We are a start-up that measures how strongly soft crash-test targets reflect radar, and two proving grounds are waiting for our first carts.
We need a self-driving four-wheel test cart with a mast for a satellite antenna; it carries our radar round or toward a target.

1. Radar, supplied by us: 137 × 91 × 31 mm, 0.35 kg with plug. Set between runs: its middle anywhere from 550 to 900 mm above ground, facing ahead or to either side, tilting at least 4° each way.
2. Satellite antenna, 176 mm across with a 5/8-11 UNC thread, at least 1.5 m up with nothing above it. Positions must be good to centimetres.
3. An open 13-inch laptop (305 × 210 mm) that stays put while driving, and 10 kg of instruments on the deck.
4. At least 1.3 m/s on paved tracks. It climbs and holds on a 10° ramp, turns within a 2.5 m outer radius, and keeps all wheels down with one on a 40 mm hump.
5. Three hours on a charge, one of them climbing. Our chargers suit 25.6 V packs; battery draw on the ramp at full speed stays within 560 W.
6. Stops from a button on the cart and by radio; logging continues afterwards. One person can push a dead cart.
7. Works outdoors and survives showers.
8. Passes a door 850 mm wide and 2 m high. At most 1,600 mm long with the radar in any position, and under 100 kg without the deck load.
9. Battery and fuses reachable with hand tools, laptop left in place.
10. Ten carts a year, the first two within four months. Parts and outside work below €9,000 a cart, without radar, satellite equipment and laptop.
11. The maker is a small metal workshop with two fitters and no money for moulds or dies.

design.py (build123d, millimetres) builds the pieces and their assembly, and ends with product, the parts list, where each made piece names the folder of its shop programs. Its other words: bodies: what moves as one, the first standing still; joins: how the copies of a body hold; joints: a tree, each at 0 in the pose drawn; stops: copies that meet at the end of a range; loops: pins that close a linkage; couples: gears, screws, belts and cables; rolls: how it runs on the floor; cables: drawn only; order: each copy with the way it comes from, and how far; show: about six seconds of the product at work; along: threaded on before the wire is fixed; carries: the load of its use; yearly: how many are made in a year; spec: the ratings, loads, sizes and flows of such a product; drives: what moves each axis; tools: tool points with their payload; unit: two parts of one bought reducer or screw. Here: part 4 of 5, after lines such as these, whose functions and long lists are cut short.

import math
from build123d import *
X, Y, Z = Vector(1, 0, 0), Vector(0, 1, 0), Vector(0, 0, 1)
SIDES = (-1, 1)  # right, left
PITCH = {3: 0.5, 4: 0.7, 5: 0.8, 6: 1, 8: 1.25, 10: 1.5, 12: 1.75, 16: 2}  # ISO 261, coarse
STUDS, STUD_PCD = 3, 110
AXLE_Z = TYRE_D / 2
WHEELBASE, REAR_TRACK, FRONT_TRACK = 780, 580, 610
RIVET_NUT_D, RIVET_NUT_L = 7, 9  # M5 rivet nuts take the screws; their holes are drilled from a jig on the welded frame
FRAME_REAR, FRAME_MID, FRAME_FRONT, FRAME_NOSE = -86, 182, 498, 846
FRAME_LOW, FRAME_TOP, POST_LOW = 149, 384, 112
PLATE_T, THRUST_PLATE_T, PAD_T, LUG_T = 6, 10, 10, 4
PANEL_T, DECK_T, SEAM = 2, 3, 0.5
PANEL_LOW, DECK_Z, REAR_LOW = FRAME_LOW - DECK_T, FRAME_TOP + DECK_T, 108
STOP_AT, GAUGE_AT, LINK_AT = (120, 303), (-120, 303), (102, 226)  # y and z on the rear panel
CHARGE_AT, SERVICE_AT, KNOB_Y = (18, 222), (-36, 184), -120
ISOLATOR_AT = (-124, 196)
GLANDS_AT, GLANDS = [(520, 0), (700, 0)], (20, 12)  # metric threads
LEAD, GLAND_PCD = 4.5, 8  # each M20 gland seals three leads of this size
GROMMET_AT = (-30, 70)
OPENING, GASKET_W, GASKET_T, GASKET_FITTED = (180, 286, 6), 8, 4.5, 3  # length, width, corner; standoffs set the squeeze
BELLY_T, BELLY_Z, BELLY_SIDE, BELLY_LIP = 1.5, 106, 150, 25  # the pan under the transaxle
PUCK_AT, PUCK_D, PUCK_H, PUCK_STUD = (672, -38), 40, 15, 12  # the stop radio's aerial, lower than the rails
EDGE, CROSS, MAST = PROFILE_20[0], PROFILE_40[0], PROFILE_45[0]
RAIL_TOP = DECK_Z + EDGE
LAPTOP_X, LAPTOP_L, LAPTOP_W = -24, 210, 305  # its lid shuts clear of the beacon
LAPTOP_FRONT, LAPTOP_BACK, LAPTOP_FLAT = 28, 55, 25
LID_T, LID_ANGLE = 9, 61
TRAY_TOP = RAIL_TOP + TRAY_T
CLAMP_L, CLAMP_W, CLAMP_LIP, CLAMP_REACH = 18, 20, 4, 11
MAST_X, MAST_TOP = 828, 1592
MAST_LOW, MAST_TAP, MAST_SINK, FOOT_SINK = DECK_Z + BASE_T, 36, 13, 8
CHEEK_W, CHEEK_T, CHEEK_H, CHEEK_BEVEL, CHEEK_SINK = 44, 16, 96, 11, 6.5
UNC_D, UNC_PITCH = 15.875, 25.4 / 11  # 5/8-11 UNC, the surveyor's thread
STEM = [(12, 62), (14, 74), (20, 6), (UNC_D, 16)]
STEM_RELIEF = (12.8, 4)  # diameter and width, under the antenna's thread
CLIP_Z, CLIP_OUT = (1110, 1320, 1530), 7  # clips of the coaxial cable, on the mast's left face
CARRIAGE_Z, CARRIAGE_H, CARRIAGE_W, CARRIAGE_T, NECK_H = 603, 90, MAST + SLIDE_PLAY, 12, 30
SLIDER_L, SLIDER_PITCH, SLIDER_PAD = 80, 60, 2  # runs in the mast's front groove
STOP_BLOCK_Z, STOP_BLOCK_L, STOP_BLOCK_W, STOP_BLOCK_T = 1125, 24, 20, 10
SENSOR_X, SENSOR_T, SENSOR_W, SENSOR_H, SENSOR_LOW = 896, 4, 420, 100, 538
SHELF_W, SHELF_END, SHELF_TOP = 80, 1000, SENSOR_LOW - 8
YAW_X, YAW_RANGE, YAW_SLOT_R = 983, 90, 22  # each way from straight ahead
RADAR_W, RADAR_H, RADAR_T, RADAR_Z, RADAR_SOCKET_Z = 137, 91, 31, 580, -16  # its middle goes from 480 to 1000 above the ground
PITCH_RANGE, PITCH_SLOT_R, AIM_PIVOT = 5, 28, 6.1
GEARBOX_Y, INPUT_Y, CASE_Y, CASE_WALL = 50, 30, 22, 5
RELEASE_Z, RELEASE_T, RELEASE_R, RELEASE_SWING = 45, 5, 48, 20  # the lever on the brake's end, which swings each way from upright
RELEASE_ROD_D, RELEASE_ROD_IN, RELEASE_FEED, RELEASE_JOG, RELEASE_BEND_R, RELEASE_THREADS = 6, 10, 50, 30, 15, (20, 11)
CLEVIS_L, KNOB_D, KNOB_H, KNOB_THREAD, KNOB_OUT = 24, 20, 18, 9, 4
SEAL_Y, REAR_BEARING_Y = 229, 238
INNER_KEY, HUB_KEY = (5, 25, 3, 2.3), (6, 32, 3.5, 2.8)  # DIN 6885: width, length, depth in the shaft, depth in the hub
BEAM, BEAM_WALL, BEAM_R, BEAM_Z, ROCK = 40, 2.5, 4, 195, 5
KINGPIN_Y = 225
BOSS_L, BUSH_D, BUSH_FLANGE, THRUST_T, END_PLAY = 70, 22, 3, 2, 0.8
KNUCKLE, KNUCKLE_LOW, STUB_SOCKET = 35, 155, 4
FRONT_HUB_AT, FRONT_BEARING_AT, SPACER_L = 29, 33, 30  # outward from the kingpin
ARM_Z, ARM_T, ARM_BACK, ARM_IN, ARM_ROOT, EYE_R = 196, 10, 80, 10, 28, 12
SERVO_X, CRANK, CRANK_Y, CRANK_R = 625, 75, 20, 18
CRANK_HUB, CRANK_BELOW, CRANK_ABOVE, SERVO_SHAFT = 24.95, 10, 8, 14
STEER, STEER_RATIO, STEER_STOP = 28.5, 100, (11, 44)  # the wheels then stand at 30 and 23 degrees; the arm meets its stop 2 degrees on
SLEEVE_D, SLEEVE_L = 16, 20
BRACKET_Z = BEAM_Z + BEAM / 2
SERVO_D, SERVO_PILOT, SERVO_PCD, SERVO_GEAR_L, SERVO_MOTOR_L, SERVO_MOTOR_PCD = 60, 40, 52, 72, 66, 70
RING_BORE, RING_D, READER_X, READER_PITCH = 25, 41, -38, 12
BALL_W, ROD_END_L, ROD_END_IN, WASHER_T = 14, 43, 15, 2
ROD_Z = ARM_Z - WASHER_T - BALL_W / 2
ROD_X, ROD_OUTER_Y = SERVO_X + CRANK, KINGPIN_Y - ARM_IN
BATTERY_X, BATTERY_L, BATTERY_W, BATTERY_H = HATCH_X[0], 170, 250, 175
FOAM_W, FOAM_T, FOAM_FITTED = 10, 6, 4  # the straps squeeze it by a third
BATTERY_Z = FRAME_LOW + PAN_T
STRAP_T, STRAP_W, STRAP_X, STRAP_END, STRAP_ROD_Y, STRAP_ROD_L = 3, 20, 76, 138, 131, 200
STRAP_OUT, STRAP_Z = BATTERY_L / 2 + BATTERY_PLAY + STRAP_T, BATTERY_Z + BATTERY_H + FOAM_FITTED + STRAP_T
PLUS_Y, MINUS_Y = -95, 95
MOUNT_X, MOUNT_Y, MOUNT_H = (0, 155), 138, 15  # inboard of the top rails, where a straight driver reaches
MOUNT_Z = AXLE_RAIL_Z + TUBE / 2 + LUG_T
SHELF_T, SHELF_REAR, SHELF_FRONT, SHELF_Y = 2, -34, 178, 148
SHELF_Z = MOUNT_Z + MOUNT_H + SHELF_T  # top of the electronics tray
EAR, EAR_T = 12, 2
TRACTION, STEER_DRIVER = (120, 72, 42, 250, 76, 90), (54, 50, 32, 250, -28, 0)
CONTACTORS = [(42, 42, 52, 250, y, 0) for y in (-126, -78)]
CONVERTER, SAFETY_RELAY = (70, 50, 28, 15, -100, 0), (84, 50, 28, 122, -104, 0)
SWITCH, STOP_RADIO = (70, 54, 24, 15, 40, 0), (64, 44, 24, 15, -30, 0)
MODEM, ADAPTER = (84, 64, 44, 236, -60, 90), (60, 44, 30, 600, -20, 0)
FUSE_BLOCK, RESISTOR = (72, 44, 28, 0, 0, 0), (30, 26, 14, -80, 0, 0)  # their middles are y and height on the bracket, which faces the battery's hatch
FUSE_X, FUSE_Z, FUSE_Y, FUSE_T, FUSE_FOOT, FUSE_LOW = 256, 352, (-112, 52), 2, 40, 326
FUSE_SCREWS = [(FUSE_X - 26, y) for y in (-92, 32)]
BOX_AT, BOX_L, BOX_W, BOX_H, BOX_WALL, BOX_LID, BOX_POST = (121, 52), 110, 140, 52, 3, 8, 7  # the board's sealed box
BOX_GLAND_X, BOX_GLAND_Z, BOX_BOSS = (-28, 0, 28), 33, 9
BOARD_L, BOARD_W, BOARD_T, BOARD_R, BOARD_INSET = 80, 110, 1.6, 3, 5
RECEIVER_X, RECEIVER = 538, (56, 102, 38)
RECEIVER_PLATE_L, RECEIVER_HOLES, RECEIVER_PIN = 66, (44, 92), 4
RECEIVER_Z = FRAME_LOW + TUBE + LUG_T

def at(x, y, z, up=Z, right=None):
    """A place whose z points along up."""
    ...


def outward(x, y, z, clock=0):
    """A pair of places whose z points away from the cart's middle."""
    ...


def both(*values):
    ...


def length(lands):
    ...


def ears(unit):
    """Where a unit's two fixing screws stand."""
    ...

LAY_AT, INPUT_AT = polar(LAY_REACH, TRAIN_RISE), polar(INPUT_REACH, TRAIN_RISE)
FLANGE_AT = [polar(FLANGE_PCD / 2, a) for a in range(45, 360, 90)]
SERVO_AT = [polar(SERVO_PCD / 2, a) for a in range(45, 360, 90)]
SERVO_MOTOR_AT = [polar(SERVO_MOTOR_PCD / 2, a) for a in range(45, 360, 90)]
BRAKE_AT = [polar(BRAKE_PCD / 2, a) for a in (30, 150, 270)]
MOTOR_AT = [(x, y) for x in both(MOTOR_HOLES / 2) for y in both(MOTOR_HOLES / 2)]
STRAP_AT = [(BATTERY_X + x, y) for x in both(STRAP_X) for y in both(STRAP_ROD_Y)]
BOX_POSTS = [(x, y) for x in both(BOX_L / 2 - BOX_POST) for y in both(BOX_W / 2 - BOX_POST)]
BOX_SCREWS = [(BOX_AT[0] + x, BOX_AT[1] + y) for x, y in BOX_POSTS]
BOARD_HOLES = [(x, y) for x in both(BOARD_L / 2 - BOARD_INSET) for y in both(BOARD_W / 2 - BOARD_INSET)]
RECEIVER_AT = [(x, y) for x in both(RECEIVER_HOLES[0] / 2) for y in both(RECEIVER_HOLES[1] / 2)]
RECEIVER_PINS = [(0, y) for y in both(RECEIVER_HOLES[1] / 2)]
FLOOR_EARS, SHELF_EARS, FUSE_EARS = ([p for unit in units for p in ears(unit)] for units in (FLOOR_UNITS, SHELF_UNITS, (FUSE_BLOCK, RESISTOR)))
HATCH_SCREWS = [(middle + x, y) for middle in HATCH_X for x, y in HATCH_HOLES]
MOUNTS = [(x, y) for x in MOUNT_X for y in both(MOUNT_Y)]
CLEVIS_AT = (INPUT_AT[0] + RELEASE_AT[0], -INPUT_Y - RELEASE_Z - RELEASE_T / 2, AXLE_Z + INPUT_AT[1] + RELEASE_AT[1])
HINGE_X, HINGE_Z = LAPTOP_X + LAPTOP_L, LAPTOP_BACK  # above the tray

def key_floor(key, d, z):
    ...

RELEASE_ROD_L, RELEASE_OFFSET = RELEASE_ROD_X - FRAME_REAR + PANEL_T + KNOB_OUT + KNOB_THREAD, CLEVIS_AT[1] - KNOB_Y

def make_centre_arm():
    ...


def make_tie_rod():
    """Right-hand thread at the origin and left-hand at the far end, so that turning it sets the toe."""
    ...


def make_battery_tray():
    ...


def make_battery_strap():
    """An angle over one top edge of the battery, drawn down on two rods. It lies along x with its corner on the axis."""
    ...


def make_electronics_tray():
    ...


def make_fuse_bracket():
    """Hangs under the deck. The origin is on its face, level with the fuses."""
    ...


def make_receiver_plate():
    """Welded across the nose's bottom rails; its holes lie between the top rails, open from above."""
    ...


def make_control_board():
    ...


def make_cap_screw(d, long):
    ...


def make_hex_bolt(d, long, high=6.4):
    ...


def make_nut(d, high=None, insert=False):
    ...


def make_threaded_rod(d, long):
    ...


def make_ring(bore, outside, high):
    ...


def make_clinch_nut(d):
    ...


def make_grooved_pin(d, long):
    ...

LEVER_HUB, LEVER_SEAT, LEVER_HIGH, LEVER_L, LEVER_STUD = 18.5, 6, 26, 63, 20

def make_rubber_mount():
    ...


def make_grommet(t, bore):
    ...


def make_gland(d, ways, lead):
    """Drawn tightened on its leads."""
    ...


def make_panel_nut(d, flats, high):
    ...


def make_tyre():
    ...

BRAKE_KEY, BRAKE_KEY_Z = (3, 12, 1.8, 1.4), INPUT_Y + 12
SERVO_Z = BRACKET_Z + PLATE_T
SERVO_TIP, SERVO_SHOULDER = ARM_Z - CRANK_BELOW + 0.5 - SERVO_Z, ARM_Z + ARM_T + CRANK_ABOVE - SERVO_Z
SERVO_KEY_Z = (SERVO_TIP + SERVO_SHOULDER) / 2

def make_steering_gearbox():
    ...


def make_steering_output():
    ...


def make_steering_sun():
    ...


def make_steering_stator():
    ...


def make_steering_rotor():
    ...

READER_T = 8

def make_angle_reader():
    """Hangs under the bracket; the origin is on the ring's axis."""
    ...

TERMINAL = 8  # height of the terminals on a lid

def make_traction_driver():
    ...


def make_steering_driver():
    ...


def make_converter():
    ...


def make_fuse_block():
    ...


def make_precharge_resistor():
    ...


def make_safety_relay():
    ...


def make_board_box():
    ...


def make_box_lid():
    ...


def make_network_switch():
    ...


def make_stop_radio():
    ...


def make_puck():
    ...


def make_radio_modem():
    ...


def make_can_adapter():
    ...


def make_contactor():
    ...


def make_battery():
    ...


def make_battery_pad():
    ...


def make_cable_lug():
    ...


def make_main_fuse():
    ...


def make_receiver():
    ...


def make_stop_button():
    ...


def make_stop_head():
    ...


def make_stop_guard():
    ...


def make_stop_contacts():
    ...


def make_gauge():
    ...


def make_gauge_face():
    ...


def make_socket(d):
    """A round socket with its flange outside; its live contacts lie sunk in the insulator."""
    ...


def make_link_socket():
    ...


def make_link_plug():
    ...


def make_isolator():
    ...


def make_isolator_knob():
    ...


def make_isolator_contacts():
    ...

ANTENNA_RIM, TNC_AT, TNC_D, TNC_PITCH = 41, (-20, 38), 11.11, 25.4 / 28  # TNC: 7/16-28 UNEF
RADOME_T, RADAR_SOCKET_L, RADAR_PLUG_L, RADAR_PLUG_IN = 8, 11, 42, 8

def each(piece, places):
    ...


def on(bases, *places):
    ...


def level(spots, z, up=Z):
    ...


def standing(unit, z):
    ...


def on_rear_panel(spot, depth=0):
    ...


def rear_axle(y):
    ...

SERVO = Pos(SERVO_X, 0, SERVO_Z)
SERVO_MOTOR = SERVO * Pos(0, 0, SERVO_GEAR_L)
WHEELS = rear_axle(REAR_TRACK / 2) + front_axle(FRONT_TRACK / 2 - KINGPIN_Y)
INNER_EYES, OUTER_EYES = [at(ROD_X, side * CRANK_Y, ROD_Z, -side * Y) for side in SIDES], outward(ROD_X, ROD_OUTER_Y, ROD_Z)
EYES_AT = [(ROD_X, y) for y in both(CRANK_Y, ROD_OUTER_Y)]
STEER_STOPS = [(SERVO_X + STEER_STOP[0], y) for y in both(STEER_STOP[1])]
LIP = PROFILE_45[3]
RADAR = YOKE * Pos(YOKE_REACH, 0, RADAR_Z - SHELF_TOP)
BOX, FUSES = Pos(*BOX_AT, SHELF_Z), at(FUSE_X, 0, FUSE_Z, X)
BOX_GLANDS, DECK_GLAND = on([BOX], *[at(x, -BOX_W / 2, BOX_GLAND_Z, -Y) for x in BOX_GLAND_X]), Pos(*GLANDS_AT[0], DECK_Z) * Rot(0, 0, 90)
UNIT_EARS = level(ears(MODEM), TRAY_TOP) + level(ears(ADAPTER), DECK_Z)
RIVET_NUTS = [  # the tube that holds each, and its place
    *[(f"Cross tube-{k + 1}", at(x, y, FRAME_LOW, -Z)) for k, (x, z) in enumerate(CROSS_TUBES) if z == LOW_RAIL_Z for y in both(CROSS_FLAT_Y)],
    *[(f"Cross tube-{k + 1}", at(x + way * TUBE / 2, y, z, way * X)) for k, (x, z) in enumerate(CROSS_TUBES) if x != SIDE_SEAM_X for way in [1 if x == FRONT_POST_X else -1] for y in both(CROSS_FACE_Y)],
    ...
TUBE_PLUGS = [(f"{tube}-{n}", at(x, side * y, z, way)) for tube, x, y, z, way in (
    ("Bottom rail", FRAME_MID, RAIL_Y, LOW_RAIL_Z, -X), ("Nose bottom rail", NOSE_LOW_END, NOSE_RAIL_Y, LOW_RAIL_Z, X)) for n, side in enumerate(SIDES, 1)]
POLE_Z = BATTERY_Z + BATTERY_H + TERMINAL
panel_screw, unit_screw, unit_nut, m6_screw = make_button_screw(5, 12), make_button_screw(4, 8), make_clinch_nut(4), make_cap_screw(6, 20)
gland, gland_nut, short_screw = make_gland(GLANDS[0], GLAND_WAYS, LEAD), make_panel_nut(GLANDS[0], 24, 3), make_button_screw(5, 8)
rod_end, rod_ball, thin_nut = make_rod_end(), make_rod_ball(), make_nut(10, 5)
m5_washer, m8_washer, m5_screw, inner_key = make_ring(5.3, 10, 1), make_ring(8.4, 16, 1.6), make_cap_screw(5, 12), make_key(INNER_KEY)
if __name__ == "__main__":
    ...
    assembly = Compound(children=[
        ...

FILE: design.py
        *each(make_tyre(), WHEELS),  # Tyre

        SERVO * make_steering_gearbox(),  # Steering gearbox-1
        SERVO * make_steering_output(),  # Steering output-1
        SERVO * make_steering_sun(),  # Steering sun-1
        SERVO_MOTOR * make_steering_stator(),  # Steering stator-1
        SERVO_MOTOR * make_steering_rotor(),  # Steering rotor-1
        *each(make_cap_screw(4, 16), on([SERVO_MOTOR], *level(SERVO_MOTOR_AT, 6))),  # Servo motor screw
        *each(make_cap_screw(5, 16), on([SERVO], *level(SERVO_AT, -PLATE_T, -Z))),  # Servo screw
        *each(make_ring(8.4, SLEEVE_D, SLEEVE_L), level(STEER_STOPS, BRACKET_Z, -Z)),  # Stop sleeve
        *each(make_cap_screw(8, 40), level(STEER_STOPS, SERVO_Z)),  # Steering stop screw
        *each(make_nut(8, insert=True), level(STEER_STOPS, BRACKET_Z - SLEEVE_L, -Z)),  # Steering stop nut
        SERVO * key_floor(INNER_KEY, SERVO_SHAFT, SERVO_KEY_Z) * inner_key,  # Servo key-1
        Pos(SERVO_X, 0, ARM_Z) * make_centre_arm(),  # Centre arm-1
        at(SERVO_X, 0, ARM_Z - CRANK_BELOW, -Z) * make_ring(5.3, 20, 1.5),  # Arm washer-1
        at(SERVO_X, 0, ARM_Z - CRANK_BELOW - 1.5, -Z) * m5_screw,  # Arm screw-1
        Pos(SERVO_X, 0, ARM_Z + ARM_T) * make_ring(RING_BORE, RING_D, CRANK_ABOVE - 1),  # Encoder ring-1
        Pos(SERVO_X, 0, BRACKET_Z) * make_angle_reader(),  # Encoder head-1
        *each(make_cap_screw(3, 12), level([(SERVO_X + READER_X, y) for y in both(READER_PITCH / 2)], BRACKET_Z - READER_T, -Z)),  # Encoder screw

        *each(make_tie_rod(), outward(ROD_X, CRANK_Y + ROD_END_L - ROD_END_IN, ROD_Z)),  # Tie rod
        *each(rod_end, INNER_EYES),  # Inner rod end
        *each(rod_ball, INNER_EYES),  # Inner rod ball
        *each(rod_end, OUTER_EYES),  # Outer rod end
        *each(rod_ball, OUTER_EYES),  # Outer rod ball
        *each(thin_nut, on(INNER_EYES, at(0, 0, -ROD_END_L, -Z))),  # Inner jam nut
        *each(thin_nut, on(OUTER_EYES, at(0, 0, -ROD_END_L, -Z))),  # Outer jam nut
        *each(make_ring(10.5, 20, WASHER_T), level(EYES_AT, ARM_Z - WASHER_T)),  # Rod end washer
        *each(make_hex_bolt(10, 40), level(EYES_AT, ARM_Z + ARM_T)),  # Rod end bolt
        *each(make_nut(10, insert=True), level(EYES_AT, ROD_Z - BALL_W / 2, -Z)),  # Rod end nut

        Pos(BATTERY_X, 0, FRAME_LOW) * make_battery_tray(),  # Battery tray-1
        Pos(BATTERY_X, 0, BATTERY_Z) * make_battery(),  # Battery-1
        *each(make_battery_pad(), [Pos(BATTERY_X + x, 0, BATTERY_Z + BATTERY_H) for x in both(STRAP_OUT - STRAP_W + FOAM_W / 2)]),  # Battery pad
        *each(make_battery_strap(), [at(BATTERY_X + side * STRAP_OUT, 0, STRAP_Z, -Z, -side * Y) for side in SIDES]),  # Battery strap
        *each(make_threaded_rod(5, STRAP_ROD_L), level(STRAP_AT, PANEL_LOW - 4 + STRAP_ROD_L)),  # Strap rod
        *each(make_nut(5), level(STRAP_AT, BATTERY_Z)),  # Tray nut
        *each(make_nut(5, insert=True), level(STRAP_AT, STRAP_Z)),  # Strap lock nut
        *each(make_clinch_nut(5), level(STRAP_AT, PANEL_LOW, -Z)),  # Strap nut
        Pos(BATTERY_X, PLUS_Y, POLE_Z) * make_main_fuse(),  # Main fuse-1
        Pos(BATTERY_X, PLUS_Y, POLE_Z + 4) * make_cap_screw(8, 16),  # Plus screw-1
        Pos(BATTERY_X, MINUS_Y, POLE_Z) * make_cable_lug(),  # Minus lug-1
        Pos(BATTERY_X, MINUS_Y, POLE_Z + 2) * make_cap_screw(8, 12),  # Minus screw-1
        standing(TRACTION, FRAME_LOW) * make_traction_driver(),  # Traction driver-1
        standing(STEER_DRIVER, FRAME_LOW) * make_steering_driver(),  # Steering driver-1
        *each(make_contactor(), [standing(unit, FRAME_LOW) for unit in CONTACTORS]),  # Contactor
        *each(unit_screw, level(FLOOR_EARS, FRAME_LOW + EAR_T)),  # Floor unit screw
        *each(unit_nut, level(FLOOR_EARS, PANEL_LOW, -Z)),  # Floor unit nut
        *each(make_rubber_mount(), level(MOUNTS, MOUNT_Z)),  # Rubber mount
        *each(make_nut(4, insert=True), level(MOUNTS, SHELF_Z)),  # Mount nut
        Pos(0, 0, SHELF_Z - SHELF_T) * make_electronics_tray(),  # Electronics tray-1
        standing(CONVERTER, SHELF_Z) * make_converter(),  # Converter-1
        standing(SAFETY_RELAY, SHELF_Z) * make_safety_relay(),  # Safety relay-1
        standing(SWITCH, SHELF_Z) * make_network_switch(),  # Network switch-1
        standing(STOP_RADIO, SHELF_Z) * make_stop_radio(),  # Stop radio-1
        *each(unit_screw, level(SHELF_EARS, SHELF_Z + EAR_T)),  # Tray unit screw
        *each(unit_nut, level(SHELF_EARS, SHELF_Z - SHELF_T, -Z)),  # Tray unit nut
        BOX * make_board_box(),  # Board box-1
        *each(unit_screw, level(BOX_SCREWS, SHELF_Z - SHELF_T, -Z)),  # Box screw
        BOX * Pos(0, 0, BOX_BOSS) * make_control_board(),  # Control board-1
        *each(make_cap_screw(3, 8), on([BOX], *level(BOARD_HOLES, BOX_BOSS + BOARD_T))),  # Board screw
        *each(gland, BOX_GLANDS),  # Box gland
        *each(gland_nut, on(BOX_GLANDS, at(0, 0, -BOX_WALL, -Z, Y))),  # Box gland nut
        BOX * Pos(0, 0, BOX_H) * make_box_lid(),  # Box lid-1
        *each(make_cap_screw(4, 16), level(BOX_SCREWS, SHELF_Z + BOX_H + BOX_LID)),  # Lid screw
        Pos(FUSE_X, 0, FUSE_Z) * make_fuse_bracket(),  # Fuse bracket-1
        FUSES * standing(FUSE_BLOCK, 0) * make_fuse_block(),  # Fuse block-1
        FUSES * standing(RESISTOR, 0) * make_precharge_resistor(),  # Precharge resistor-1
        *each(unit_screw, on([FUSES], *level(FUSE_EARS, EAR_T)) + level(FUSE_SCREWS, DECK_Z)),  # Bracket screw
        *each(unit_nut, on([FUSES], *level(FUSE_EARS, -FUSE_T, -Z)) + level(FUSE_SCREWS, FRAME_TOP - FUSE_T, -Z)),  # Bracket nut
        Pos(RECEIVER_X, 0, RECEIVER_Z - LUG_T) * make_receiver_plate(),  # Receiver plate-1
        *each(make_grooved_pin(RECEIVER_PIN, 10), level([(RECEIVER_X + x, y) for x, y in RECEIVER_PINS], RECEIVER_Z - LUG_T)),  # Receiver pin
        Pos(RECEIVER_X, 0, RECEIVER_Z) * make_receiver(),  # Receiver-1
        *each(make_cap_screw(4, 10), level([(RECEIVER_X + x, y) for x, y in RECEIVER_AT], RECEIVER_Z + 4)),  # Receiver screw
        standing(MODEM, TRAY_TOP) * make_radio_modem(),  # Radio modem-1
        standing(ADAPTER, DECK_Z) * make_can_adapter(),  # CAN adapter-1
        *each(unit_screw, on(UNIT_EARS, Pos(0, 0, EAR_T))),  # Deck unit screw
        *each(unit_nut, level(ears(MODEM), RAIL_TOP, -Z) + level(ears(ADAPTER), FRAME_TOP, -Z)),  # Deck unit nut
        DECK_GLAND * gland,  # Cable gland-1
        at(*GLANDS_AT[0], FRAME_TOP, -Z) * gland_nut,  # Gland nut-1
        Pos(*GLANDS_AT[1], DECK_Z) * make_gland(GLANDS[1], [(0, 0)], 4),  # Coax gland-1
        at(*GLANDS_AT[1], FRAME_TOP, -Z) * make_panel_nut(GLANDS[1], 15, 2.8),  # Coax gland nut-1
        Pos(*PUCK_AT, DECK_Z) * make_puck(),  # Stop aerial-1
        at(*PUCK_AT, FRAME_TOP, -Z) * make_panel_nut(PUCK_STUD, 15, 2.8),  # Stop aerial nut-1
        Pos(*GROMMET_AT, DECK_Z) * make_grommet(DECK_T, LEAD),  # Deck grommet-1

        on_rear_panel(STOP_AT) * make_stop_guard(),  # Stop guard-1
        on_rear_panel(STOP_AT) * make_stop_button(),  # Stop button-1
        on_rear_panel(STOP_AT) * make_stop_head(),  # Stop button head-1
        on_rear_panel(STOP_AT) * make_stop_contacts(),  # Stop contacts-1
        on_rear_panel(ISOLATOR_AT) * make_isolator(),  # Isolator-1
        on_rear_panel(ISOLATOR_AT) * make_isolator_knob(),  # Isolator knob-1
        on_rear_panel(ISOLATOR_AT) * make_isolator_contacts(),  # Isolator contacts-1
        on_rear_panel(LINK_AT) * make_link_socket(),  # Link socket-1
        on_rear_panel(LINK_AT) * make_link_plug(),  # Link plug-1
        *each(make_panel_nut(22, 27, 3), [on_rear_panel(spot, PANEL_T + 3) for spot in (STOP_AT, ISOLATOR_AT, LINK_AT)]),  # Panel nut
        on_rear_panel(GAUGE_AT) * make_gauge(),  # Battery gauge-1
        on_rear_panel(GAUGE_AT) * Pos(0, 0, 3) * make_gauge_face(),  # Gauge face-1
        on_rear_panel(GAUGE_AT, PANEL_T + 6) * make_ring(52, 60, 6),  # Gauge nut-1
        on_rear_panel(CHARGE_AT) * make_socket(20),  # Charge socket-1
        on_rear_panel(CHARGE_AT, PANEL_T + 3) * make_panel_nut(20, 24, 3),  # Charge socket nut-1
        on_rear_panel(SERVICE_AT) * make_socket(16),  # Service socket-1
        on_rear_panel(SERVICE_AT, PANEL_T + 2.5) * make_panel_nut(16, 19, 2.5),  # Service socket nut-1
    ])


# ---- The product

UP, DOWN, AHEAD, BEHIND, RIGHT, LEFT = [0, 0, 1], [0, 0, -1], [1, 0, 0], [-1, 0, 0], [0, -1, 0], [0, 1, 0]
OUT, HAND = (RIGHT, LEFT), ("right", "left")
ALUMINIUM, SHEET, EXTRUSION = "aluminium 6061-T6", "aluminium 5052-H32", "aluminium 6063-T6"
MILD, S355, C45, STAINLESS = "mild steel S235", "structural steel S355", "steel C45", "stainless steel 303"
BLACK, WHITE, ZINC, BRIGHT, PLASTIC = "black paint", "white paint", "zinc steel", "aluminium", "black plastic"


def made(material, finish, *names):
    return {name: {"folder": name.lower().replace(" ", "_").replace("-", "_"), "material": material, "finish": finish} for name in names}


def standard(title, *names):
    return {name: {"bought": title, **({"finish": ZINC} if title.startswith(("ISO7380", "ISO4762", "ISO4017")) else {})} for name in names}


def bought(title, material, finish, grams, *threads, **more):
    return {"bought": title, "material": material, "finish": finish, "grams": grams, **({"threads": list(threads)} if threads else {}), **more}


def thread(male, d, start, end, pitch=None, spot=(0, 0), **more):
    """A thread along the piece's z."""
    return {"male": male, "d": d, "pitch": pitch or PITCH[d], "from": [*spot, start], "to": [*spot, end], **more}


def some(name, *numbers):
    return [f"{name}-{n}" for n in numbers]


def every(name, count, skip=0):
    return some(name, *range(skip + 1, skip + count + 1))


def share(k, *names, count=1):
    """The copies that belong to side, wheel or pin k, counted from 0."""
    return [copy for name in names for copy in every(name, count, k * count)]


def one(*names):
    return share(0, *names)


def put(copies, way=UP, travel=60, **more):
    return {"put": copies, "from": way, "travel": travel, **more}


def group(name, first, steps, way=UP, travel=60, **more):
    """Builds a group aside and puts it in."""
    return [{"group": name, "steps": [{"put": first}, *steps]}, {"put": ["@" + name], **(more or {"from": way, "travel": travel})}]


def way_of(place):
    return [round(v, 4) for v in Plane(place).z_dir]


GEARBOX_NAME = "transaxle gearbox 30:1, two stages with differential, grease-filled, 60 N m"
MOTOR_NAME = "brushless motor 24 V 400 W, 2500 rpm, 1.53 N m, Hall sensors and 1024-line encoder"
BRAKE_NAME = "spring-applied brake 2 N m, 24 V 15 W, bore 10, 76 x 37, flange, with a latching release lever and its switch"
PLANETARY_NAME = "planetary gearbox 60, 100:1, 40 N m, shaft 14"
SERVO_NAME = "brushless servo motor 60, 24 V 100 W, 3000 rpm, 0.32 N m, with encoder"
ENCODER_NAME = "absolute magnetic ring encoder 41, bore 25, 14 bit, SSI"
ROD_END_NAME = "female rod end M10, {}-hand, bore 10, 14 kN"
WHEEL_NAME = "pneumatic wheel 14 x 6.00-7, steel rim, 3 holes on 110"
LAPTOP_NAME = "rugged laptop 13 inch, with a torque hinge and its own protected battery"
ANTENNA_NAME = "GNSS survey antenna 176, 5/8-11 UNC, TNC, fed through its coaxial cable"
RADAR_NAME = "radar sensor 77 GHz, 137 x 91 x 31, 12 V 7 W, CAN"
LEVER_NAME = "adjustable clamping lever M8 x 20, lever 63 mm, zinc"
BEACON_NAME = "LED beacon 24 V 3 W, amber, stud M8"
STOP_NAME = "emergency stop push button 22 mm, 34 mm head, twist release, 2 NC, 24 V 6 A"
ISOLATOR_NAME = "isolator switch 22 mm, 63 A 48 V DC"
GAUGE_NAME = "battery gauge 52, 24 V"
GROMMET_NAME = "push-in rubber grommet with a barb, hole 12, bore {}, {} mm panel"
GLAND_NAME = "polyamide cable gland M20 x 1.5, IP68, with an insert for three cables of 4.5 mm"
BOX_NAME = "polycarbonate box 140 x 110 x 60, IP66, with brass inserts"
KEY_NAME = "parallel key DIN6885 A {0} x {0} x {1}, steel C45"
CLIP_NAME = "bore circlip DIN 472 {} x 1.75, groove {} x 1.85"

pieces = {
    **made(MILD, BLACK, "Cross tube", "Top rail", "Bottom rail", "Axle rail", "Post", "Front post", "Rear post", "Nose top rail", "Nose bottom rail", "Axle plate",
           "Mount lug", "Nose gusset", "Receiver plate", "Front pivot plate", "Buffer plate", "Mast pad", "Axle flange", "Axle tube", "Bearing housing", "Saddle"),
    **made(S355, BLACK, "Rear pivot plate", "Beam", "Pivot boss", "Fork", "Servo bracket", "Knuckle boss", "Stub axle", "Steering arm"),
    **made(S355, ZINC, "U-bolt", "Release rod"),
    **made(SHEET, WHITE, "Rear panel", "Quarter panel", "Side panel", "Nose panel"),
    **made(SHEET, BLACK, "Tower cover"),
    **made(SHEET, BRIGHT, "Deck", "Hatch", "Floor", "Belly pan", "Laptop tray", "Electronics tray", "Fuse bracket", "Battery tray", "Carriage jaw", "Radar arm", "Radar yoke"),
    **made(SHEET, "grey paint", "Sensor plate"),
    **made(EXTRUSION, BRIGHT, "Edge rail", "Nose edge rail", "Cross rail", "Mast", "Battery strap"),
    **made(ALUMINIUM, BRIGHT, "Mast base", "Foot cheek", "Stop block", "Laptop clamp", "Front hub"),
    **made(ALUMINIUM, BLACK, "Mast cap", "Carriage"),
    **made(STAINLESS, "stainless steel", "Antenna stem"),
    **made(C45, "blackened steel", "Half shaft", "Kingpin"),
    **made(C45, ZINC, "Rear hub", "Tie rod", "Centre arm", "Axle washer", "Hub spacer"),
    **made("FR4", "green", "Control board"),

    **standard("ISO7380 M5x12", "Rear panel screw", "Side screw", "Front screw", "Nose screw", "Floor screw", "Yoke screw"),
    **standard("ISO7380 M4x8", "Floor unit screw", "Tray unit screw", "Deck unit screw", "Box screw", "Bracket screw"), **standard("ISO7380 M4x10", "Arm clip screw"),
    **standard("ISO7380 M5x8", "Tray screw", "Hatch screw", "Lashing screw"), **standard("ISO7380 M5x16", "Pan screw"), **standard("ISO4762 M5x30", "Rail screw"),
    **standard("ISO7380 M6x12", "Rear pan screw"), **standard("ISO7380 M6x16", "Pivot screw"), **standard("ISO7380 M8x16", "Plate screw"),
    **standard("ISO4762 M3x8", "Board screw"), **standard("ISO4762 M3x12", "Encoder screw"),
    **standard("ISO4762 M4x10", "Receiver screw"), **standard("ISO4762 M4x16", "Servo motor screw", "Lid screw"), **standard("ISO4762 M4x45", "Brake screw"),
    **standard("ISO4762 M5x12", "Aim clamp screw", "Arm screw"), **standard("ISO4762 M5x16", "Servo screw", "Jaw screw"), **standard("ROD M5x200", "Strap rod"),
    **standard("ISO4762 M5x40", "Clamp screw"), **standard("ISO4762 M5x60", "Cross rail screw"),
    **standard("ISO4762 M6x20", "Cheek screw", "Stop block screw", "Motor screw", "Flange screw", "Slider screw", "Clevis screw"), **standard("ISO4762 M6x25", "Foot screw"),
    **standard("ISO4762 M8x12", "Minus screw"), **standard("ISO4762 M8x16", "Plus screw"), **standard("ISO4762 M8x35", "Base screw"), **standard("ISO4762 M8x40", "Steering stop screw"),
    **standard("ISO4762 M12x40", "Mast screw"), **standard("ISO4017 M10x25", "Wheel stud"), **standard("ISO4017 M10x40", "Rod end bolt"),
    **standard("ISO10511 M4", "Mount nut"), **standard("ISO7040 M5", "Strap lock nut"), **standard("ISO7040 M6", "Clevis nut"),
    **standard("ISO7040 M8", "U-bolt nut", "Steering stop nut"),  # on the U-bolts, to 10 N m
    **standard("ISO7040 M10", "Rod end nut"), **standard("ISO7040 M12", "Kingpin nut"), **standard("ISO7040 M16", "Axle nut"),
    **standard("ISO4032 M5", "Tray nut"), **standard("ISO4032 M12", "Stem nut"), **standard("ISO4035 M6", "Release jam nut"), **standard("ISO4035 M10", "Inner jam nut"),
    **standard("ISO7089 M5", "Clamp washer", "Tray washer", "Aim washer", "Lashing washer"), **standard("ISO7089 M8", "Lever washer", "Base washer"), **standard("ISO7089 M10", "Rod end washer"),
    **standard("ISO7089 M12", "Stem washer"), **standard("NYLON M6", "Pivot washer"),
    **standard("CLINCH M4", "Floor unit nut", "Tray unit nut", "Deck unit nut", "Bracket nut"), **standard("CLINCH M5", "Strap nut"),
    **standard("STANDOFF M5x6", "Standoff"),
    **standard("BEARING 6204", "Rear bearing outer", "Rear bearing inner"), **standard("BEARING 6004", "Front bearing outer", "Front bearing inner"),

    "Outer jam nut": bought("thin nut DIN 439 M10, left-hand", "steel", ZINC, 5.5, thread(False, 10, 0, 5, hand="left")),
    "Wheel nut": bought("serrated flange nut M10, class 8, zinc plated, DIN 6923", "steel", ZINC, 11, thread(False, 10, 0, 10)),
    "Receiver pin": bought("half-length grooved pin ISO 8745 4 x 10", "steel", "steel", 1),
    "Saddle pin": bought("half-length grooved pin ISO 8745 8 x 16", "steel", "steel", 6),
    "Stop sleeve": bought("steel spacer sleeve 8.4 x 16 x 20", "steel", ZINC, 23),
    "Arm washer": bought("wide washer 5.3 x 20 x 1.5", "steel", ZINC, 3.4),
    "Thrust washer": bought("sintered bronze thrust washer 16 x 30 x 2", "sintered bronze", "bronze", 7),
    "Bush": bought("flanged sintered bush 16 x 22 x 16, flange 28 x 3", "sintered bronze", "bronze", 24),
    "Rear circlip": bought(CLIP_NAME.format(47, 49.5), "spring steel", "blackened steel", 6.4, flexible=True),
    "Front circlip": bought(CLIP_NAME.format(42, 44.5), "spring steel", "blackened steel", 5.4, flexible=True),
    "Shaft seal": bought("rotary shaft seal 25 x 40 x 7, type A, nbr", "rubber", "black rubber", 12),
    **{name: bought(KEY_NAME.format(*key), C45, "steel", grams) for name, key, grams in (("Shaft key", INNER_KEY, 4.7), ("Servo key", INNER_KEY, 4.7), ("Hub key", HUB_KEY, 8.7), ("Brake key", BRAKE_KEY, 0.8))},
    "Inner rod end": bought(ROD_END_NAME.format("right"), "steel", ZINC, 55, thread(False, 10, -ROD_END_L, 20 - ROD_END_L)),
    "Inner rod ball": bought(ROD_END_NAME.format("right"), "steel", "chrome", 17),
    "Outer rod end": bought(ROD_END_NAME.format("left"), "steel", ZINC, 55, thread(False, 10, -ROD_END_L, 20 - ROD_END_L, hand="left")),
    "Outer rod ball": bought(ROD_END_NAME.format("left"), "steel", "chrome", 17),
    **{f"Slot nut M{d}": bought(f"T-slot nut for profile, slot 8, M{d}, drop-in with ball, steel", "steel", ZINC, 13, thread(False, d, 1.2, -6.4)) for d in (6, 8)},
    "Hammer nut": bought("hammer nut for profile 20, slot 6, M5, steel", "steel", ZINC, 1.3, thread(False, 5, 1.3, -3.1)),
    "Lashing strap": bought("nylon lashing strap 25 mm, with a cam buckle and an eyelet 5.5 at each end", "PA6", PLASTIC, 90),
    "Cross rail cap": bought("end cap with a split pin, for profile 40 x 40", "PA6", PLASTIC, 5),
    "Edge rail cap": bought("end cap with a split pin, for profile 20 x 20", "PA6", PLASTIC, 1.3),
    "Mast clip": bought("twist-in cable clip for profile, slot 8, cable 4 mm", "PA6", PLASTIC, 3),
    "Arm clip": bought("nylon P-clip 6 mm, 10 wide, M4, black", "PA6", PLASTIC, 0.7),
    "Slider": bought("T-slot slider for profile, slot 8, 80 long, acetal, with two M6 nuts", "acetal (POM)", PLASTIC, 25, *[thread(False, 6, SLIDER_PAD, -LIP - 5, spot=(x, 0)) for x in both(SLIDER_PITCH / 2)]),
    "Release clevis": bought("clevis DIN 71752 G 6 x 12, M6, zinc plated", "steel", ZINC, 15, {"male": False, "d": 6, "pitch": PITCH[6], "from": [-CLEVIS_L, 0, 0], "to": [12 - CLEVIS_L, 0, 0]}),
    "Release knob": bought("ball knob 20 mm, M6, black", "bakelite", PLASTIC, 6, thread(False, 6, 0, KNOB_THREAD + 1)),
    "Hatch gasket": bought(f"self-adhesive EPDM foam strip {GASKET_W} x {GASKET_T}", "foam", "black rubber", 6),
    "Lever screw": bought(LEVER_NAME, "steel", "blackened steel", 23, thread(True, 8, 0, -LEVER_STUD)),
    "Lever handle": bought(LEVER_NAME, "zinc", BLACK, 60),
    "Rubber mount": bought("rubber buffer mount 15 x 15 M4, two studs 10 mm", "rubber", "black rubber", 8, thread(True, 4, 0, -10), thread(True, 4, MOUNT_H, MOUNT_H + 10)),
    "Axle buffer": bought("rubber stop buffer 20 x 15, one stud M6 x 12", "rubber", "black rubber", 12, thread(True, 6, 0, -12)),
    "Deck grommet": bought("push-in sealing grommet, IP67, hole 12, grips a cable of 3 to 5 mm, 3 mm panel", "rubber", "black rubber", 1),
    "Release grommet": bought(GROMMET_NAME.format(RELEASE_ROD_D + 0.4, PANEL_T), "rubber", "black rubber", 1),
    "Plate grommet": bought(GROMMET_NAME.format(8, SENSOR_T), "rubber", "black rubber", 1),
    **{name: bought(GLAND_NAME, "PA6", PLASTIC, 13, thread(True, 20, 0, -8, 1.5)) for name in ("Cable gland", "Box gland")},
    "Coax gland": bought("polyamide cable gland M12 x 1.5, cable 3 to 6.5 mm", "PA6", PLASTIC, 3, thread(True, 12, 0, -8, 1.5)),
    **{name: bought("thin panel nut M12x1.5, hexagon 15, 2.8 thick, brass", "brass", "nickel", 2, thread(False, 12, 0, 2.8, 1.5)) for name in ("Coax gland nut", "Stop aerial nut")},
    **{name: bought("thin panel nut M20x1.5, hexagon 24, 3 thick, brass", "brass", "nickel", 5, thread(False, 20, 0, 3, 1.5)) for name in ("Gland nut", "Box gland nut", "Charge socket nut")},
    "Rivet nut": bought("knurled rivet nut M5 with a flush head, hole 7, steel", "steel", ZINC, 1.5, thread(False, 5, -3, -RIVET_NUT_L)),
    "Tube insert": bought("ribbed insert for square tube 25 x 2, with an M6 nut", "PA6", PLASTIC, 9, thread(False, 6, POST_LOW - BELLY_Z, -6)),
    "Tube plug": bought("ribbed plug for square tube 25 x 2", "LDPE", PLASTIC, 2.5),
    "Panel nut": bought("thin panel nut M22x1.5, hexagon 27, 3 thick, brass", "brass", "nickel", 7, thread(False, 22, 0, 3, 1.5)),
    "Service socket nut": bought("thin panel nut M16x1, hexagon 19, 2.5 thick, brass", "brass", "nickel", 2.4, thread(False, 16, 0, 2.5, 1)),
    "Gauge nut": bought("knurled ring nut M52 x 1.5", "PA6", PLASTIC, 5, thread(False, 52, 0, 6, 1.5)),

    "Rim": bought(WHEEL_NAME, "steel", BLACK, 1900),
    "Tyre": bought(WHEEL_NAME, "rubber", "black rubber", 2100),
    "Gearbox case": bought(GEARBOX_NAME, "aluminium A380", BRIGHT, 1700,
                           *[thread(False, 6, side * GEARBOX_Y, side * (GEARBOX_Y - 13.5), spot=spot) for side in SIDES for spot in FLANGE_AT],
                           *[thread(False, 6, -INPUT_Y, 13 - INPUT_Y, spot=(INPUT_AT[0] + x, INPUT_AT[1] + y)) for x, y in MOTOR_AT],
                           *[thread(False, 4, INPUT_Y, INPUT_Y - 10, spot=(INPUT_AT[0] + x, INPUT_AT[1] + y)) for x, y in BRAKE_AT]),
    "Differential": bought(GEARBOX_NAME, "steel", "steel", 1200),
    "Side gear": bought(GEARBOX_NAME, "steel", "steel", 140),
    "Lay shaft": bought(GEARBOX_NAME, "steel", "steel", 500),
    "Input shaft": bought(GEARBOX_NAME, "steel", "steel", 160),
    "Drive stator": bought(MOTOR_NAME, "aluminium", BLACK, 1900),
    "Drive rotor": bought(MOTOR_NAME, "steel", "steel", 800),
    "Brake body": bought(BRAKE_NAME, "steel", ZINC, 700),
    "Brake lever": bought(BRAKE_NAME, "steel", ZINC, 40),
    "Brake armature": bought(BRAKE_NAME, "steel", "steel", 126),
    "Brake disc": bought(BRAKE_NAME, "steel", "blackened steel", 53),
    "Steering gearbox": bought(PLANETARY_NAME, "steel", "blackened steel", 700, *[thread(False, 5, 0, 11, spot=spot) for spot in SERVO_AT],
                               *[thread(False, 4, SERVO_GEAR_L, SERVO_GEAR_L - 11, spot=spot) for spot in SERVO_MOTOR_AT]),
    "Steering output": bought(PLANETARY_NAME, "steel", "steel", 300, thread(False, 5, SERVO_TIP, SERVO_TIP + 12.5)),
    "Steering sun": bought(PLANETARY_NAME, "steel", "steel", 60),
    "Steering stator": bought(SERVO_NAME, "aluminium", BLACK, 520),
    "Steering rotor": bought(SERVO_NAME, "steel", "steel", 180),
    "Encoder ring": bought(ENCODER_NAME, "steel", "blackened steel", 45),
    "Encoder head": bought(ENCODER_NAME, "zinc", "zinc", 20),

    "Battery": bought("LiFePO4 battery 25.6 V 40 Ah, with protection board, thermistor and carrying handle", "ABS", PLASTIC, 10000,
                      *[thread(False, 8, BATTERY_H + TERMINAL, BATTERY_H + TERMINAL - 14, spot=(0, y)) for y in (PLUS_Y, MINUS_Y)]),
    "Battery pad": bought(f"self-adhesive EPDM foam strip {FOAM_W} x {FOAM_T}", "foam", "black rubber", 2),
    "Minus lug": bought("tinned cable lug for 10 mm2, hole 8.4", "copper", "tin", 4),
    "Main fuse": bought("covered battery terminal holder with two fuses, 40 A and 15 A, 58 V", "copper", "red plastic", 75),
    "Traction driver": bought("brushless motor driver 24 V, 25 A, 50 A peak, CAN", "aluminium", BLACK, 420),
    "Steering driver": bought("servo motor driver 24 V, 6 A, 15 A peak, CAN", "aluminium", BLACK, 110),
    "Contactor": bought("sealed contactor 50 A, with a mirror contact, coil 24 V 4 W", "PA6", PLASTIC, 140),
    "Precharge resistor": bought("aluminium-clad resistor 47 ohm 25 W", "aluminium", "brass", 20),
    "Safety relay": bought("two-channel safety relay 24 V 2 W, 2 NO 6 A, with short-circuit detection, monitored start and contactor feedback", "PA6", "yellow plastic", 160),
    "Board box": bought(BOX_NAME + ", base", "PC", "light grey plastic", 165, *[thread(False, 3, BOX_BOSS, 1.5, spot=spot) for spot in BOARD_HOLES],
                        *[thread(False, 4, start, end, spot=spot) for spot in BOX_POSTS for start, end in ((0, 10), (BOX_H, BOX_H - 10))]),
    "Box lid": bought(BOX_NAME + ", clear lid with gasket", "PC", "clear", 65),
    "Converter": bought("isolated DC converter 24 V to 12 V, 30 W, current-limited", "aluminium", BRIGHT, 170),
    "Fuse block": bought("covered blade fuse block, 5 common ways and 1 separate, with minus bar, 32 V, 2 to 10 A", "PA6", PLASTIC, 90),
    "Network switch": bought("Ethernet switch, 12 V 2 W", "aluminium", "blue paint", 130),
    "Stop radio": bought("radio stop receiver 24 V, two safety contacts and a start contact", "ABS", "grey plastic", 80),
    "Stop aerial": bought("puck aerial 868 MHz, 40 x 15, stud M12 x 1.5, with its coaxial lead", "ABS", PLASTIC, 30, thread(True, PUCK_STUD, 0, -10, 1.5)),
    "Receiver": bought("inertial and satellite receiver 102 x 56 x 38, 12 V 7 W, 100 Hz", "aluminium", BLACK, 300),
    "Radio modem": bought("UHF correction radio 460 MHz, 12 V 2 W", "aluminium", "dark grey paint", 260),
    "CAN adapter": bought("USB to CAN adapter, two channels, with 12 V feed-through", "aluminium", BRIGHT, 90),
    "Laptop base": bought(LAPTOP_NAME, "PC-ABS", "dark grey plastic", 1500),
    "Laptop keys": bought(LAPTOP_NAME, "ABS", PLASTIC, 100),
    "Laptop lid": bought(LAPTOP_NAME, "PC-ABS", PLASTIC, 400),
    "Laptop screen": bought(LAPTOP_NAME, "glass", "#46525c plastic", 120),
    "Beacon base": bought(BEACON_NAME, "ABS", "#b87a1e plastic", 90, thread(True, 8, 0, -10.5)),
    "Beacon lens": bought(BEACON_NAME, "PC", "#d8902a plastic", 45),
    "Antenna base": bought(ANTENNA_NAME, "aluminium", "light grey paint", 420, thread(False, UNC_D, 0, 19, UNC_PITCH), thread(True, TNC_D, -3, 4, TNC_PITCH, TNC_AT)),
    "Antenna radome": bought(ANTENNA_NAME, "ASA", "white plastic", 90),
    "Antenna plug": bought("TNC plug with boot", "brass", PLASTIC, 20, thread(False, TNC_D, 0, -8, TNC_PITCH)),
    "Whip aerial": bought("UHF whip aerial 460 MHz, stud M8", "TPU", PLASTIC, 70, thread(True, 8, 0, -14)),
    "Radar": bought(RADAR_NAME, "aluminium", BRIGHT, 250, *[{"male": False, "d": d, "pitch": PITCH[d], "from": [0, side * RADAR_W / 2, z], "to": [0, side * (RADAR_W / 2 - 12), z]}
                                                           for side in SIDES for d, z in ((6, 0), (5, -PITCH_SLOT_R))],
                    {"male": True, "d": 12, "pitch": 1, "from": [-RADAR_T / 2 - RADAR_SOCKET_L, 0, RADAR_SOCKET_Z], "to": [-RADAR_T / 2 - 1, 0, RADAR_SOCKET_Z]}),
    "Radar plug": bought("moulded cable plug M12 A, 5 contacts, IP67", "TPU", PLASTIC, 18, thread(False, 12, 0, RADAR_PLUG_IN, 1)),
    "Radar radome": bought(RADAR_NAME, "PBT-GF30", PLASTIC, 70),
    "Stop guard": bought("guard collar 62 for a 22 mm stop button", "PA6", "yellow plastic", 14),
    "Stop button": bought(STOP_NAME, "PA6", PLASTIC, 14, thread(True, 22, -13, -0.5, 1.5)),
    "Stop button head": bought(STOP_NAME, "PA6", "#e8a81c plastic", 9),
    "Stop contacts": bought(STOP_NAME, "PA6", "grey plastic", 28),
    "Isolator": bought(ISOLATOR_NAME, "PA6", PLASTIC, 25, thread(True, 22, -12, 0, 1.5)),
    "Isolator knob": bought(ISOLATOR_NAME, "PA6", PLASTIC, 6),
    "Isolator contacts": bought(ISOLATOR_NAME, "PA6", "grey plastic", 90),
    "Link socket": bought("sealed RJ45 panel socket, M22", "PA6", PLASTIC, 18, thread(True, 22, -16, 0, 1.5)),
    "Link plug": bought("sealed RJ45 angled plug", "PA6", PLASTIC, 25),
    "Battery gauge": bought(GAUGE_NAME, "ABS", "dark grey plastic", 70, thread(True, 52, -30, 0, 1.5)),
    "Gauge face": bought(GAUGE_NAME, "PC", "light grey plastic", 5),
    "Charge socket": bought("round charging socket M20, 4 female contacts, 10 A, two of them for the drive inhibit", "zinc", "nickel", 25, thread(True, 20, -12, 0, 1.5)),
    "Service socket": bought("round CAN service socket M16, 4 female contacts", "zinc", "nickel", 15, thread(True, 16, -12, 0, 1)),
}
pieces["Mast"]["threads"] = [thread(False, 12, 0, MAST_TAP), thread(False, 12, MAST_TOP - MAST_LOW, MAST_TOP - MAST_LOW - MAST_TAP)]
pieces["Antenna stem"]["threads"] = [thread(True, 12, 0, STEM[0][1]), thread(True, UNC_D, length(STEM[:-1]) + STEM_RELIEF[1], length(STEM), UNC_PITCH)]
pieces["Release rod"]["threads"] = [{"male": True, "d": 6, "pitch": PITCH[6], "from": start, "to": end} for start, end in (
    ([0, 0, 0], [RELEASE_THREADS[0], 0, 0]), ([RELEASE_ROD_L, RELEASE_OFFSET, 0], [RELEASE_ROD_L - RELEASE_THREADS[1], RELEASE_OFFSET, 0]))]


def wheel(k):
    return share(k, "Rim", "Tyre") + share(k, "Wheel stud", "Wheel nut", count=STUDS)


def rod_bolt(k):
    return share(k, "Rod end bolt", "Rod end washer", "Rod end nut")


def aim_screws(k):
    return share(k, "Pivot screw", "Pivot washer", "Aim clamp screw", "Aim washer")


bodies = {
    "frame": one("Deck"),
    "differential": one("Differential"),
    "lay shaft": one("Lay shaft"),
    "drive rotor": one("Drive rotor", "Input shaft", "Brake key", "Brake disc"),
    "front axle": one("Beam", "Pivot boss", "Servo bracket", "Steering gearbox", "Steering stator", "Encoder head") + every("Fork", 2) + every("Bush", 2) + every("Kingpin", 2, 1)
    + every("Kingpin nut", 2, 1) + every("Thrust washer", 2, 1) + every("Servo screw", 4) + every("Servo motor screw", 4) + every("Encoder screw", 2)
    + share(0, "Stop sleeve", "Steering stop screw", "Steering stop nut", count=2),
    "centre arm": one("Centre arm", "Steering output", "Servo key", "Arm washer", "Arm screw", "Encoder ring") + every("Inner rod ball", 2) + rod_bolt(0) + rod_bolt(1),
    "steering rotor": one("Steering rotor", "Steering sun"),
    "carriage": one("Carriage", "Slider", "Carriage jaw", "Lever washer", "Lever screw", "Lever handle", "Sensor plate", "Plate grommet") + some("Slot nut M8", 2)
    + share(0, "Slider screw", "Jaw screw", "Plate screw", count=2),
    "yoke": one("Radar arm", "Radar yoke", "Arm clip", "Arm clip screw") + every("Yoke screw", 2) + aim_screws(0),
    "radar": one("Radar", "Radar radome", "Radar plug") + aim_screws(1) + aim_screws(2),
    "stop button": one("Stop button head"),
    "isolator": one("Isolator knob"),
    "brake release": one("Brake lever"),
    "release rod": one("Release rod", "Release clevis", "Clevis screw", "Clevis nut", "Release jam nut", "Release knob"),
    "laptop lid": one("Laptop lid", "Laptop screen"),
}
for k, hand in enumerate(HAND):
    bodies[f"{hand} rear wheel"] = share(k, "Side gear", "Half shaft", "Shaft key", "Hub key", "Rear hub", "Rear bearing inner", "Axle washer", "Axle nut") + wheel(k)
    bodies[f"{hand} knuckle"] = (share(k, "Knuckle boss", "Stub axle", "Steering arm", "Hub spacer", "Outer rod ball") + share(k + 1, "Bush", count=2) + share(k, "Front bearing inner", count=2)
                                 + share(k + 2, "Axle washer", "Axle nut") + rod_bolt(k + 2))
    bodies[f"{hand} front wheel"] = share(k, "Front hub", "Front circlip") + share(k, "Front bearing outer", count=2) + wheel(k + 2)
    bodies[f"{hand} tie rod"] = share(k, "Tie rod", "Inner rod end", "Outer rod end", "Inner jam nut", "Outer jam nut")


def joined(how, first, *others):
    return [[first, other, how] for other in others]


joins = [
    *joined("weld", "Mast pad-1", "Rear pivot plate-1", "Front pivot plate-1"), *joined("weld", "Buffer plate-1", "Rear pivot plate-1", "Front pivot plate-1"),
    *joined("weld", "Beam-1", "Pivot boss-1", "Servo bracket-1", *every("Fork", 2)), *joined("press", "Pivot boss-1", *every("Bush", 2)),
    *joined("press", "Floor-1", *every("Floor unit nut", len(FLOOR_EARS)), *every("Strap nut", 4)),
    *joined("press", "Laptop tray-1", *every("Deck unit nut", 2)), *joined("press", "Deck-1", *every("Deck unit nut", 2, 2), *every("Standoff", len(HATCH_SCREWS))),
    *joined("press", "Electronics tray-1", *every("Tray unit nut", len(SHELF_EARS))), *joined("press", "Fuse bracket-1", *every("Bracket nut", len(FUSE_EARS + FUSE_SCREWS))),
    *joined("press", "Cross rail-1", *every("Cross rail cap", 2)), ["Encoder ring-1", "Centre arm-1", "glue"], *joined("clamp", "Mast-1", *every("Mast clip", len(CLIP_Z))),
    ["Steering rotor-1", "Steering sun-1", "press"],  # the gearbox's own collar clamps the motor's shaft
    ["Deck grommet-1", "Deck-1", "snap"], ["Release grommet-1", "Rear panel-1", "snap"], ["Plate grommet-1", "Sensor plate-1", "snap"],
    ["Link plug-1", "Link socket-1", "press"],  # its bayonet ring holds it
    *[[f"Rivet nut-{n}", tube, "crimp"] for n, (tube, place) in enumerate(RIVET_NUTS, 1)], *[[f"Tube plug-{n}", tube, "press"] for n, (tube, place) in enumerate(TUBE_PLUGS, 1)],
]

for k, n in enumerate((1, 2)):
    joins += [
        *joined("weld", f"Top rail-{n}", f"Rear post-{n}", f"Post-{n}", f"Front post-{n}", *some("Cross tube", 3, 4)),
        *joined("weld", f"Bottom rail-{n}", f"Post-{n}", f"Front post-{n}", "Cross tube-1"), *joined("weld", f"Front post-{n}", *some("Cross tube", 2, 5)),
        *joined("weld", f"Axle rail-{n}", f"Rear post-{n}", f"Post-{n}", f"Axle plate-{n}", *some("Mount lug", n, n + 2)),
        *joined("weld", f"Nose top rail-{n}", "Cross tube-5", f"Post-{n + 2}", "Rear pivot plate-1", "Front pivot plate-1", "Mast pad-1"),
        *joined("weld", f"Nose bottom rail-{n}", "Cross tube-2", f"Post-{n + 2}", "Receiver plate-1"), [f"Receiver pin-{n}", "Receiver plate-1", "press"],
        *joined("weld", f"Nose gusset-{n}", f"Post-{n + 2}", f"Nose top rail-{n}", "Rear pivot plate-1"),
        [f"Tube insert-{n}", f"Rear post-{n}", "press"], [f"Hatch gasket-{n}", f"Hatch-{n}", "glue"],
        *joined("weld", f"Axle tube-{n}", *share(k, "Axle flange", "Bearing housing", "Saddle")), [f"Saddle pin-{n}", f"Saddle-{n}", "press"],
        [f"Shaft seal-{n}", f"Bearing housing-{n}", "press"], [f"Battery pad-{n}", f"Battery strap-{n}", "glue"], [f"Rear bearing inner-{n}", f"Half shaft-{n}", "press"],
        *joined("weld", f"Knuckle boss-{n}", *share(k, "Stub axle", "Steering arm")), *joined("press", f"Knuckle boss-{n}", *share(k + 1, "Bush", count=2)),
        *joined("press", f"Front hub-{n}", *share(k, "Front bearing outer", count=2)), [f"Edge rail cap-{n}", f"Nose edge rail-{n}", "press"],
        [f"Edge rail cap-{n + 2}", f"Edge rail-{n}", "press"],
    ]


def hinge(name, base, spot, axis, **more):
    return {"name": name, "type": "hinge", "on": base, "moves": more.pop("moves", name), "at": list(spot), "axis": axis, **more}


LIFT = [MAST_LOW + CHEEK_H - CARRIAGE_Z, STOP_BLOCK_Z - STOP_BLOCK_L / 2 - CARRIAGE_H - CARRIAGE_Z]
YAW = [-2 * YAW_RANGE, 0]  # from looking right to looking left
LID_SHUT = round(180 - LID_ANGLE + math.degrees(math.asin((HINGE_Z - LAPTOP_FRONT - CLAMP_LIP) / LAPTOP_L)), 1)  # it then lies on the clamps
joints = [
    hinge("drive", "frame", (0, 0, AXLE_Z), LEFT, moves="differential"),
    hinge("lay shaft", "frame", (LAY_AT[0], 0, AXLE_Z + LAY_AT[1]), LEFT),
    hinge("drive rotor", "frame", (INPUT_AT[0], 0, AXLE_Z + INPUT_AT[1]), LEFT),
    hinge("axle rock", "frame", (WHEELBASE, 0, BEAM_Z), AHEAD, moves="front axle", range=[-ROCK, ROCK], holds_by="load"),
    hinge("steer", "front axle", (SERVO_X, 0, ARM_Z), DOWN, moves="centre arm", range=[-STEER, STEER]),
    hinge("steering rotor", "front axle", (SERVO_X, 0, SERVO_Z + SERVO_GEAR_L), DOWN),
    {"name": "radar height", "type": "slide", "on": "frame", "moves": "carriage", "at": [MAST_X + MAST / 2, 0, CARRIAGE_Z + CARRIAGE_H / 2], "axis": UP, "range": LIFT, "holds_by": ["Slot nut M8-2", "Mast-1"]},
    hinge("radar yaw", "carriage", (YAW_X, 0, SHELF_TOP), UP, moves="yoke", range=YAW, holds_by=["Aim washer-1", "Sensor plate-1"]),
    hinge("radar pitch", "yoke", RADAR.position, AHEAD, moves="radar", range=[-PITCH_RANGE, PITCH_RANGE], holds_by=["Aim washer-2", "Radar yoke-1"]),
    {"name": "stop button", "type": "slide", "on": "frame", "moves": "stop button", "at": [FRAME_REAR - 12, *STOP_AT], "axis": AHEAD, "range": [0, 5]},
    hinge("isolator", "frame", (FRAME_REAR - PANEL_T, *ISOLATOR_AT), BEHIND, range=[0, 90], holds_by=["Isolator knob-1", "Isolator-1"]),
    hinge("brake release", "frame", (INPUT_AT[0], CLEVIS_AT[1], AXLE_Z + INPUT_AT[1]), RIGHT, range=[0, 2 * RELEASE_SWING], holds_by=["Brake lever-1", "Brake body-1"]),
    hinge("release rod", "brake release", CLEVIS_AT, RIGHT),
    hinge("laptop lid", "frame", (HINGE_X, 0, TRAY_TOP + HINGE_Z), RIGHT, range=[-1, LID_SHUT], holds_by=["Laptop lid-1", "Laptop base-1"]),
]
for side, hand in zip(SIDES, HAND):
    joints += [
        hinge(f"{hand} rear wheel", "frame", (0, side * (REAR_BEARING_Y + 7), AXLE_Z), LEFT),
        hinge(f"{hand} knuckle", "front axle", (WHEELBASE, side * KINGPIN_Y, KNUCKLE_LOW + BOSS_L / 2), UP),
        hinge(f"{hand} front wheel", f"{hand} knuckle", (WHEELBASE, side * (KINGPIN_Y + FRONT_BEARING_AT + 27), AXLE_Z), LEFT),
        {"name": f"{hand} tie rod", "type": "ball", "on": "centre arm", "moves": f"{hand} tie rod", "at": [ROD_X, side * CRANK_Y, ROD_Z], "axis": UP, "range": {"tilt": [-4, 4], "lean": [-4, 4], "turn": [-35, 35]}},
    ]


def rear_side(k):
    out, hand = OUT[k], HAND[k]
    keys = way_of(rear_axle(0)[k] * at(0, 0, 0, Y))
    return [
        *group(f"{hand} shaft", share(k, "Half shaft"), [put(share(k, "Shaft key"), keys, 10)], out, 40),
        *group(f"{hand} axle tube", share(k, "Axle tube"), [
            put(share(k, "Axle flange"), OUT[1 - k], 20), put(share(k, "Bearing housing"), out, 20), put(share(k, "Saddle"), UP, 20), put(share(k, "Saddle pin"), UP, 20),
            put(share(k, "Shaft seal"), out, 35)], out, 285),
        *[{"put": share(2 * k + pair, "Flange screw", count=2), "path": [[25 * v for v in out], [0, 0, 70 if pair == k else -70]]} for pair in (0, 1)],
        put(share(k, "Rear bearing outer", "Rear bearing inner"), out, 90), put(share(k, "Rear circlip"), out, 75), put(share(k, "Hub key"), keys, 10),
        *group(f"{hand} rear hub", share(k, "Rear hub"), [put(share(k, "Wheel stud", count=STUDS), OUT[1 - k], 30)], out, 75),
        put(share(k, "Axle washer"), out, 30), put(share(k, "Axle nut"), out, 30),
    ]
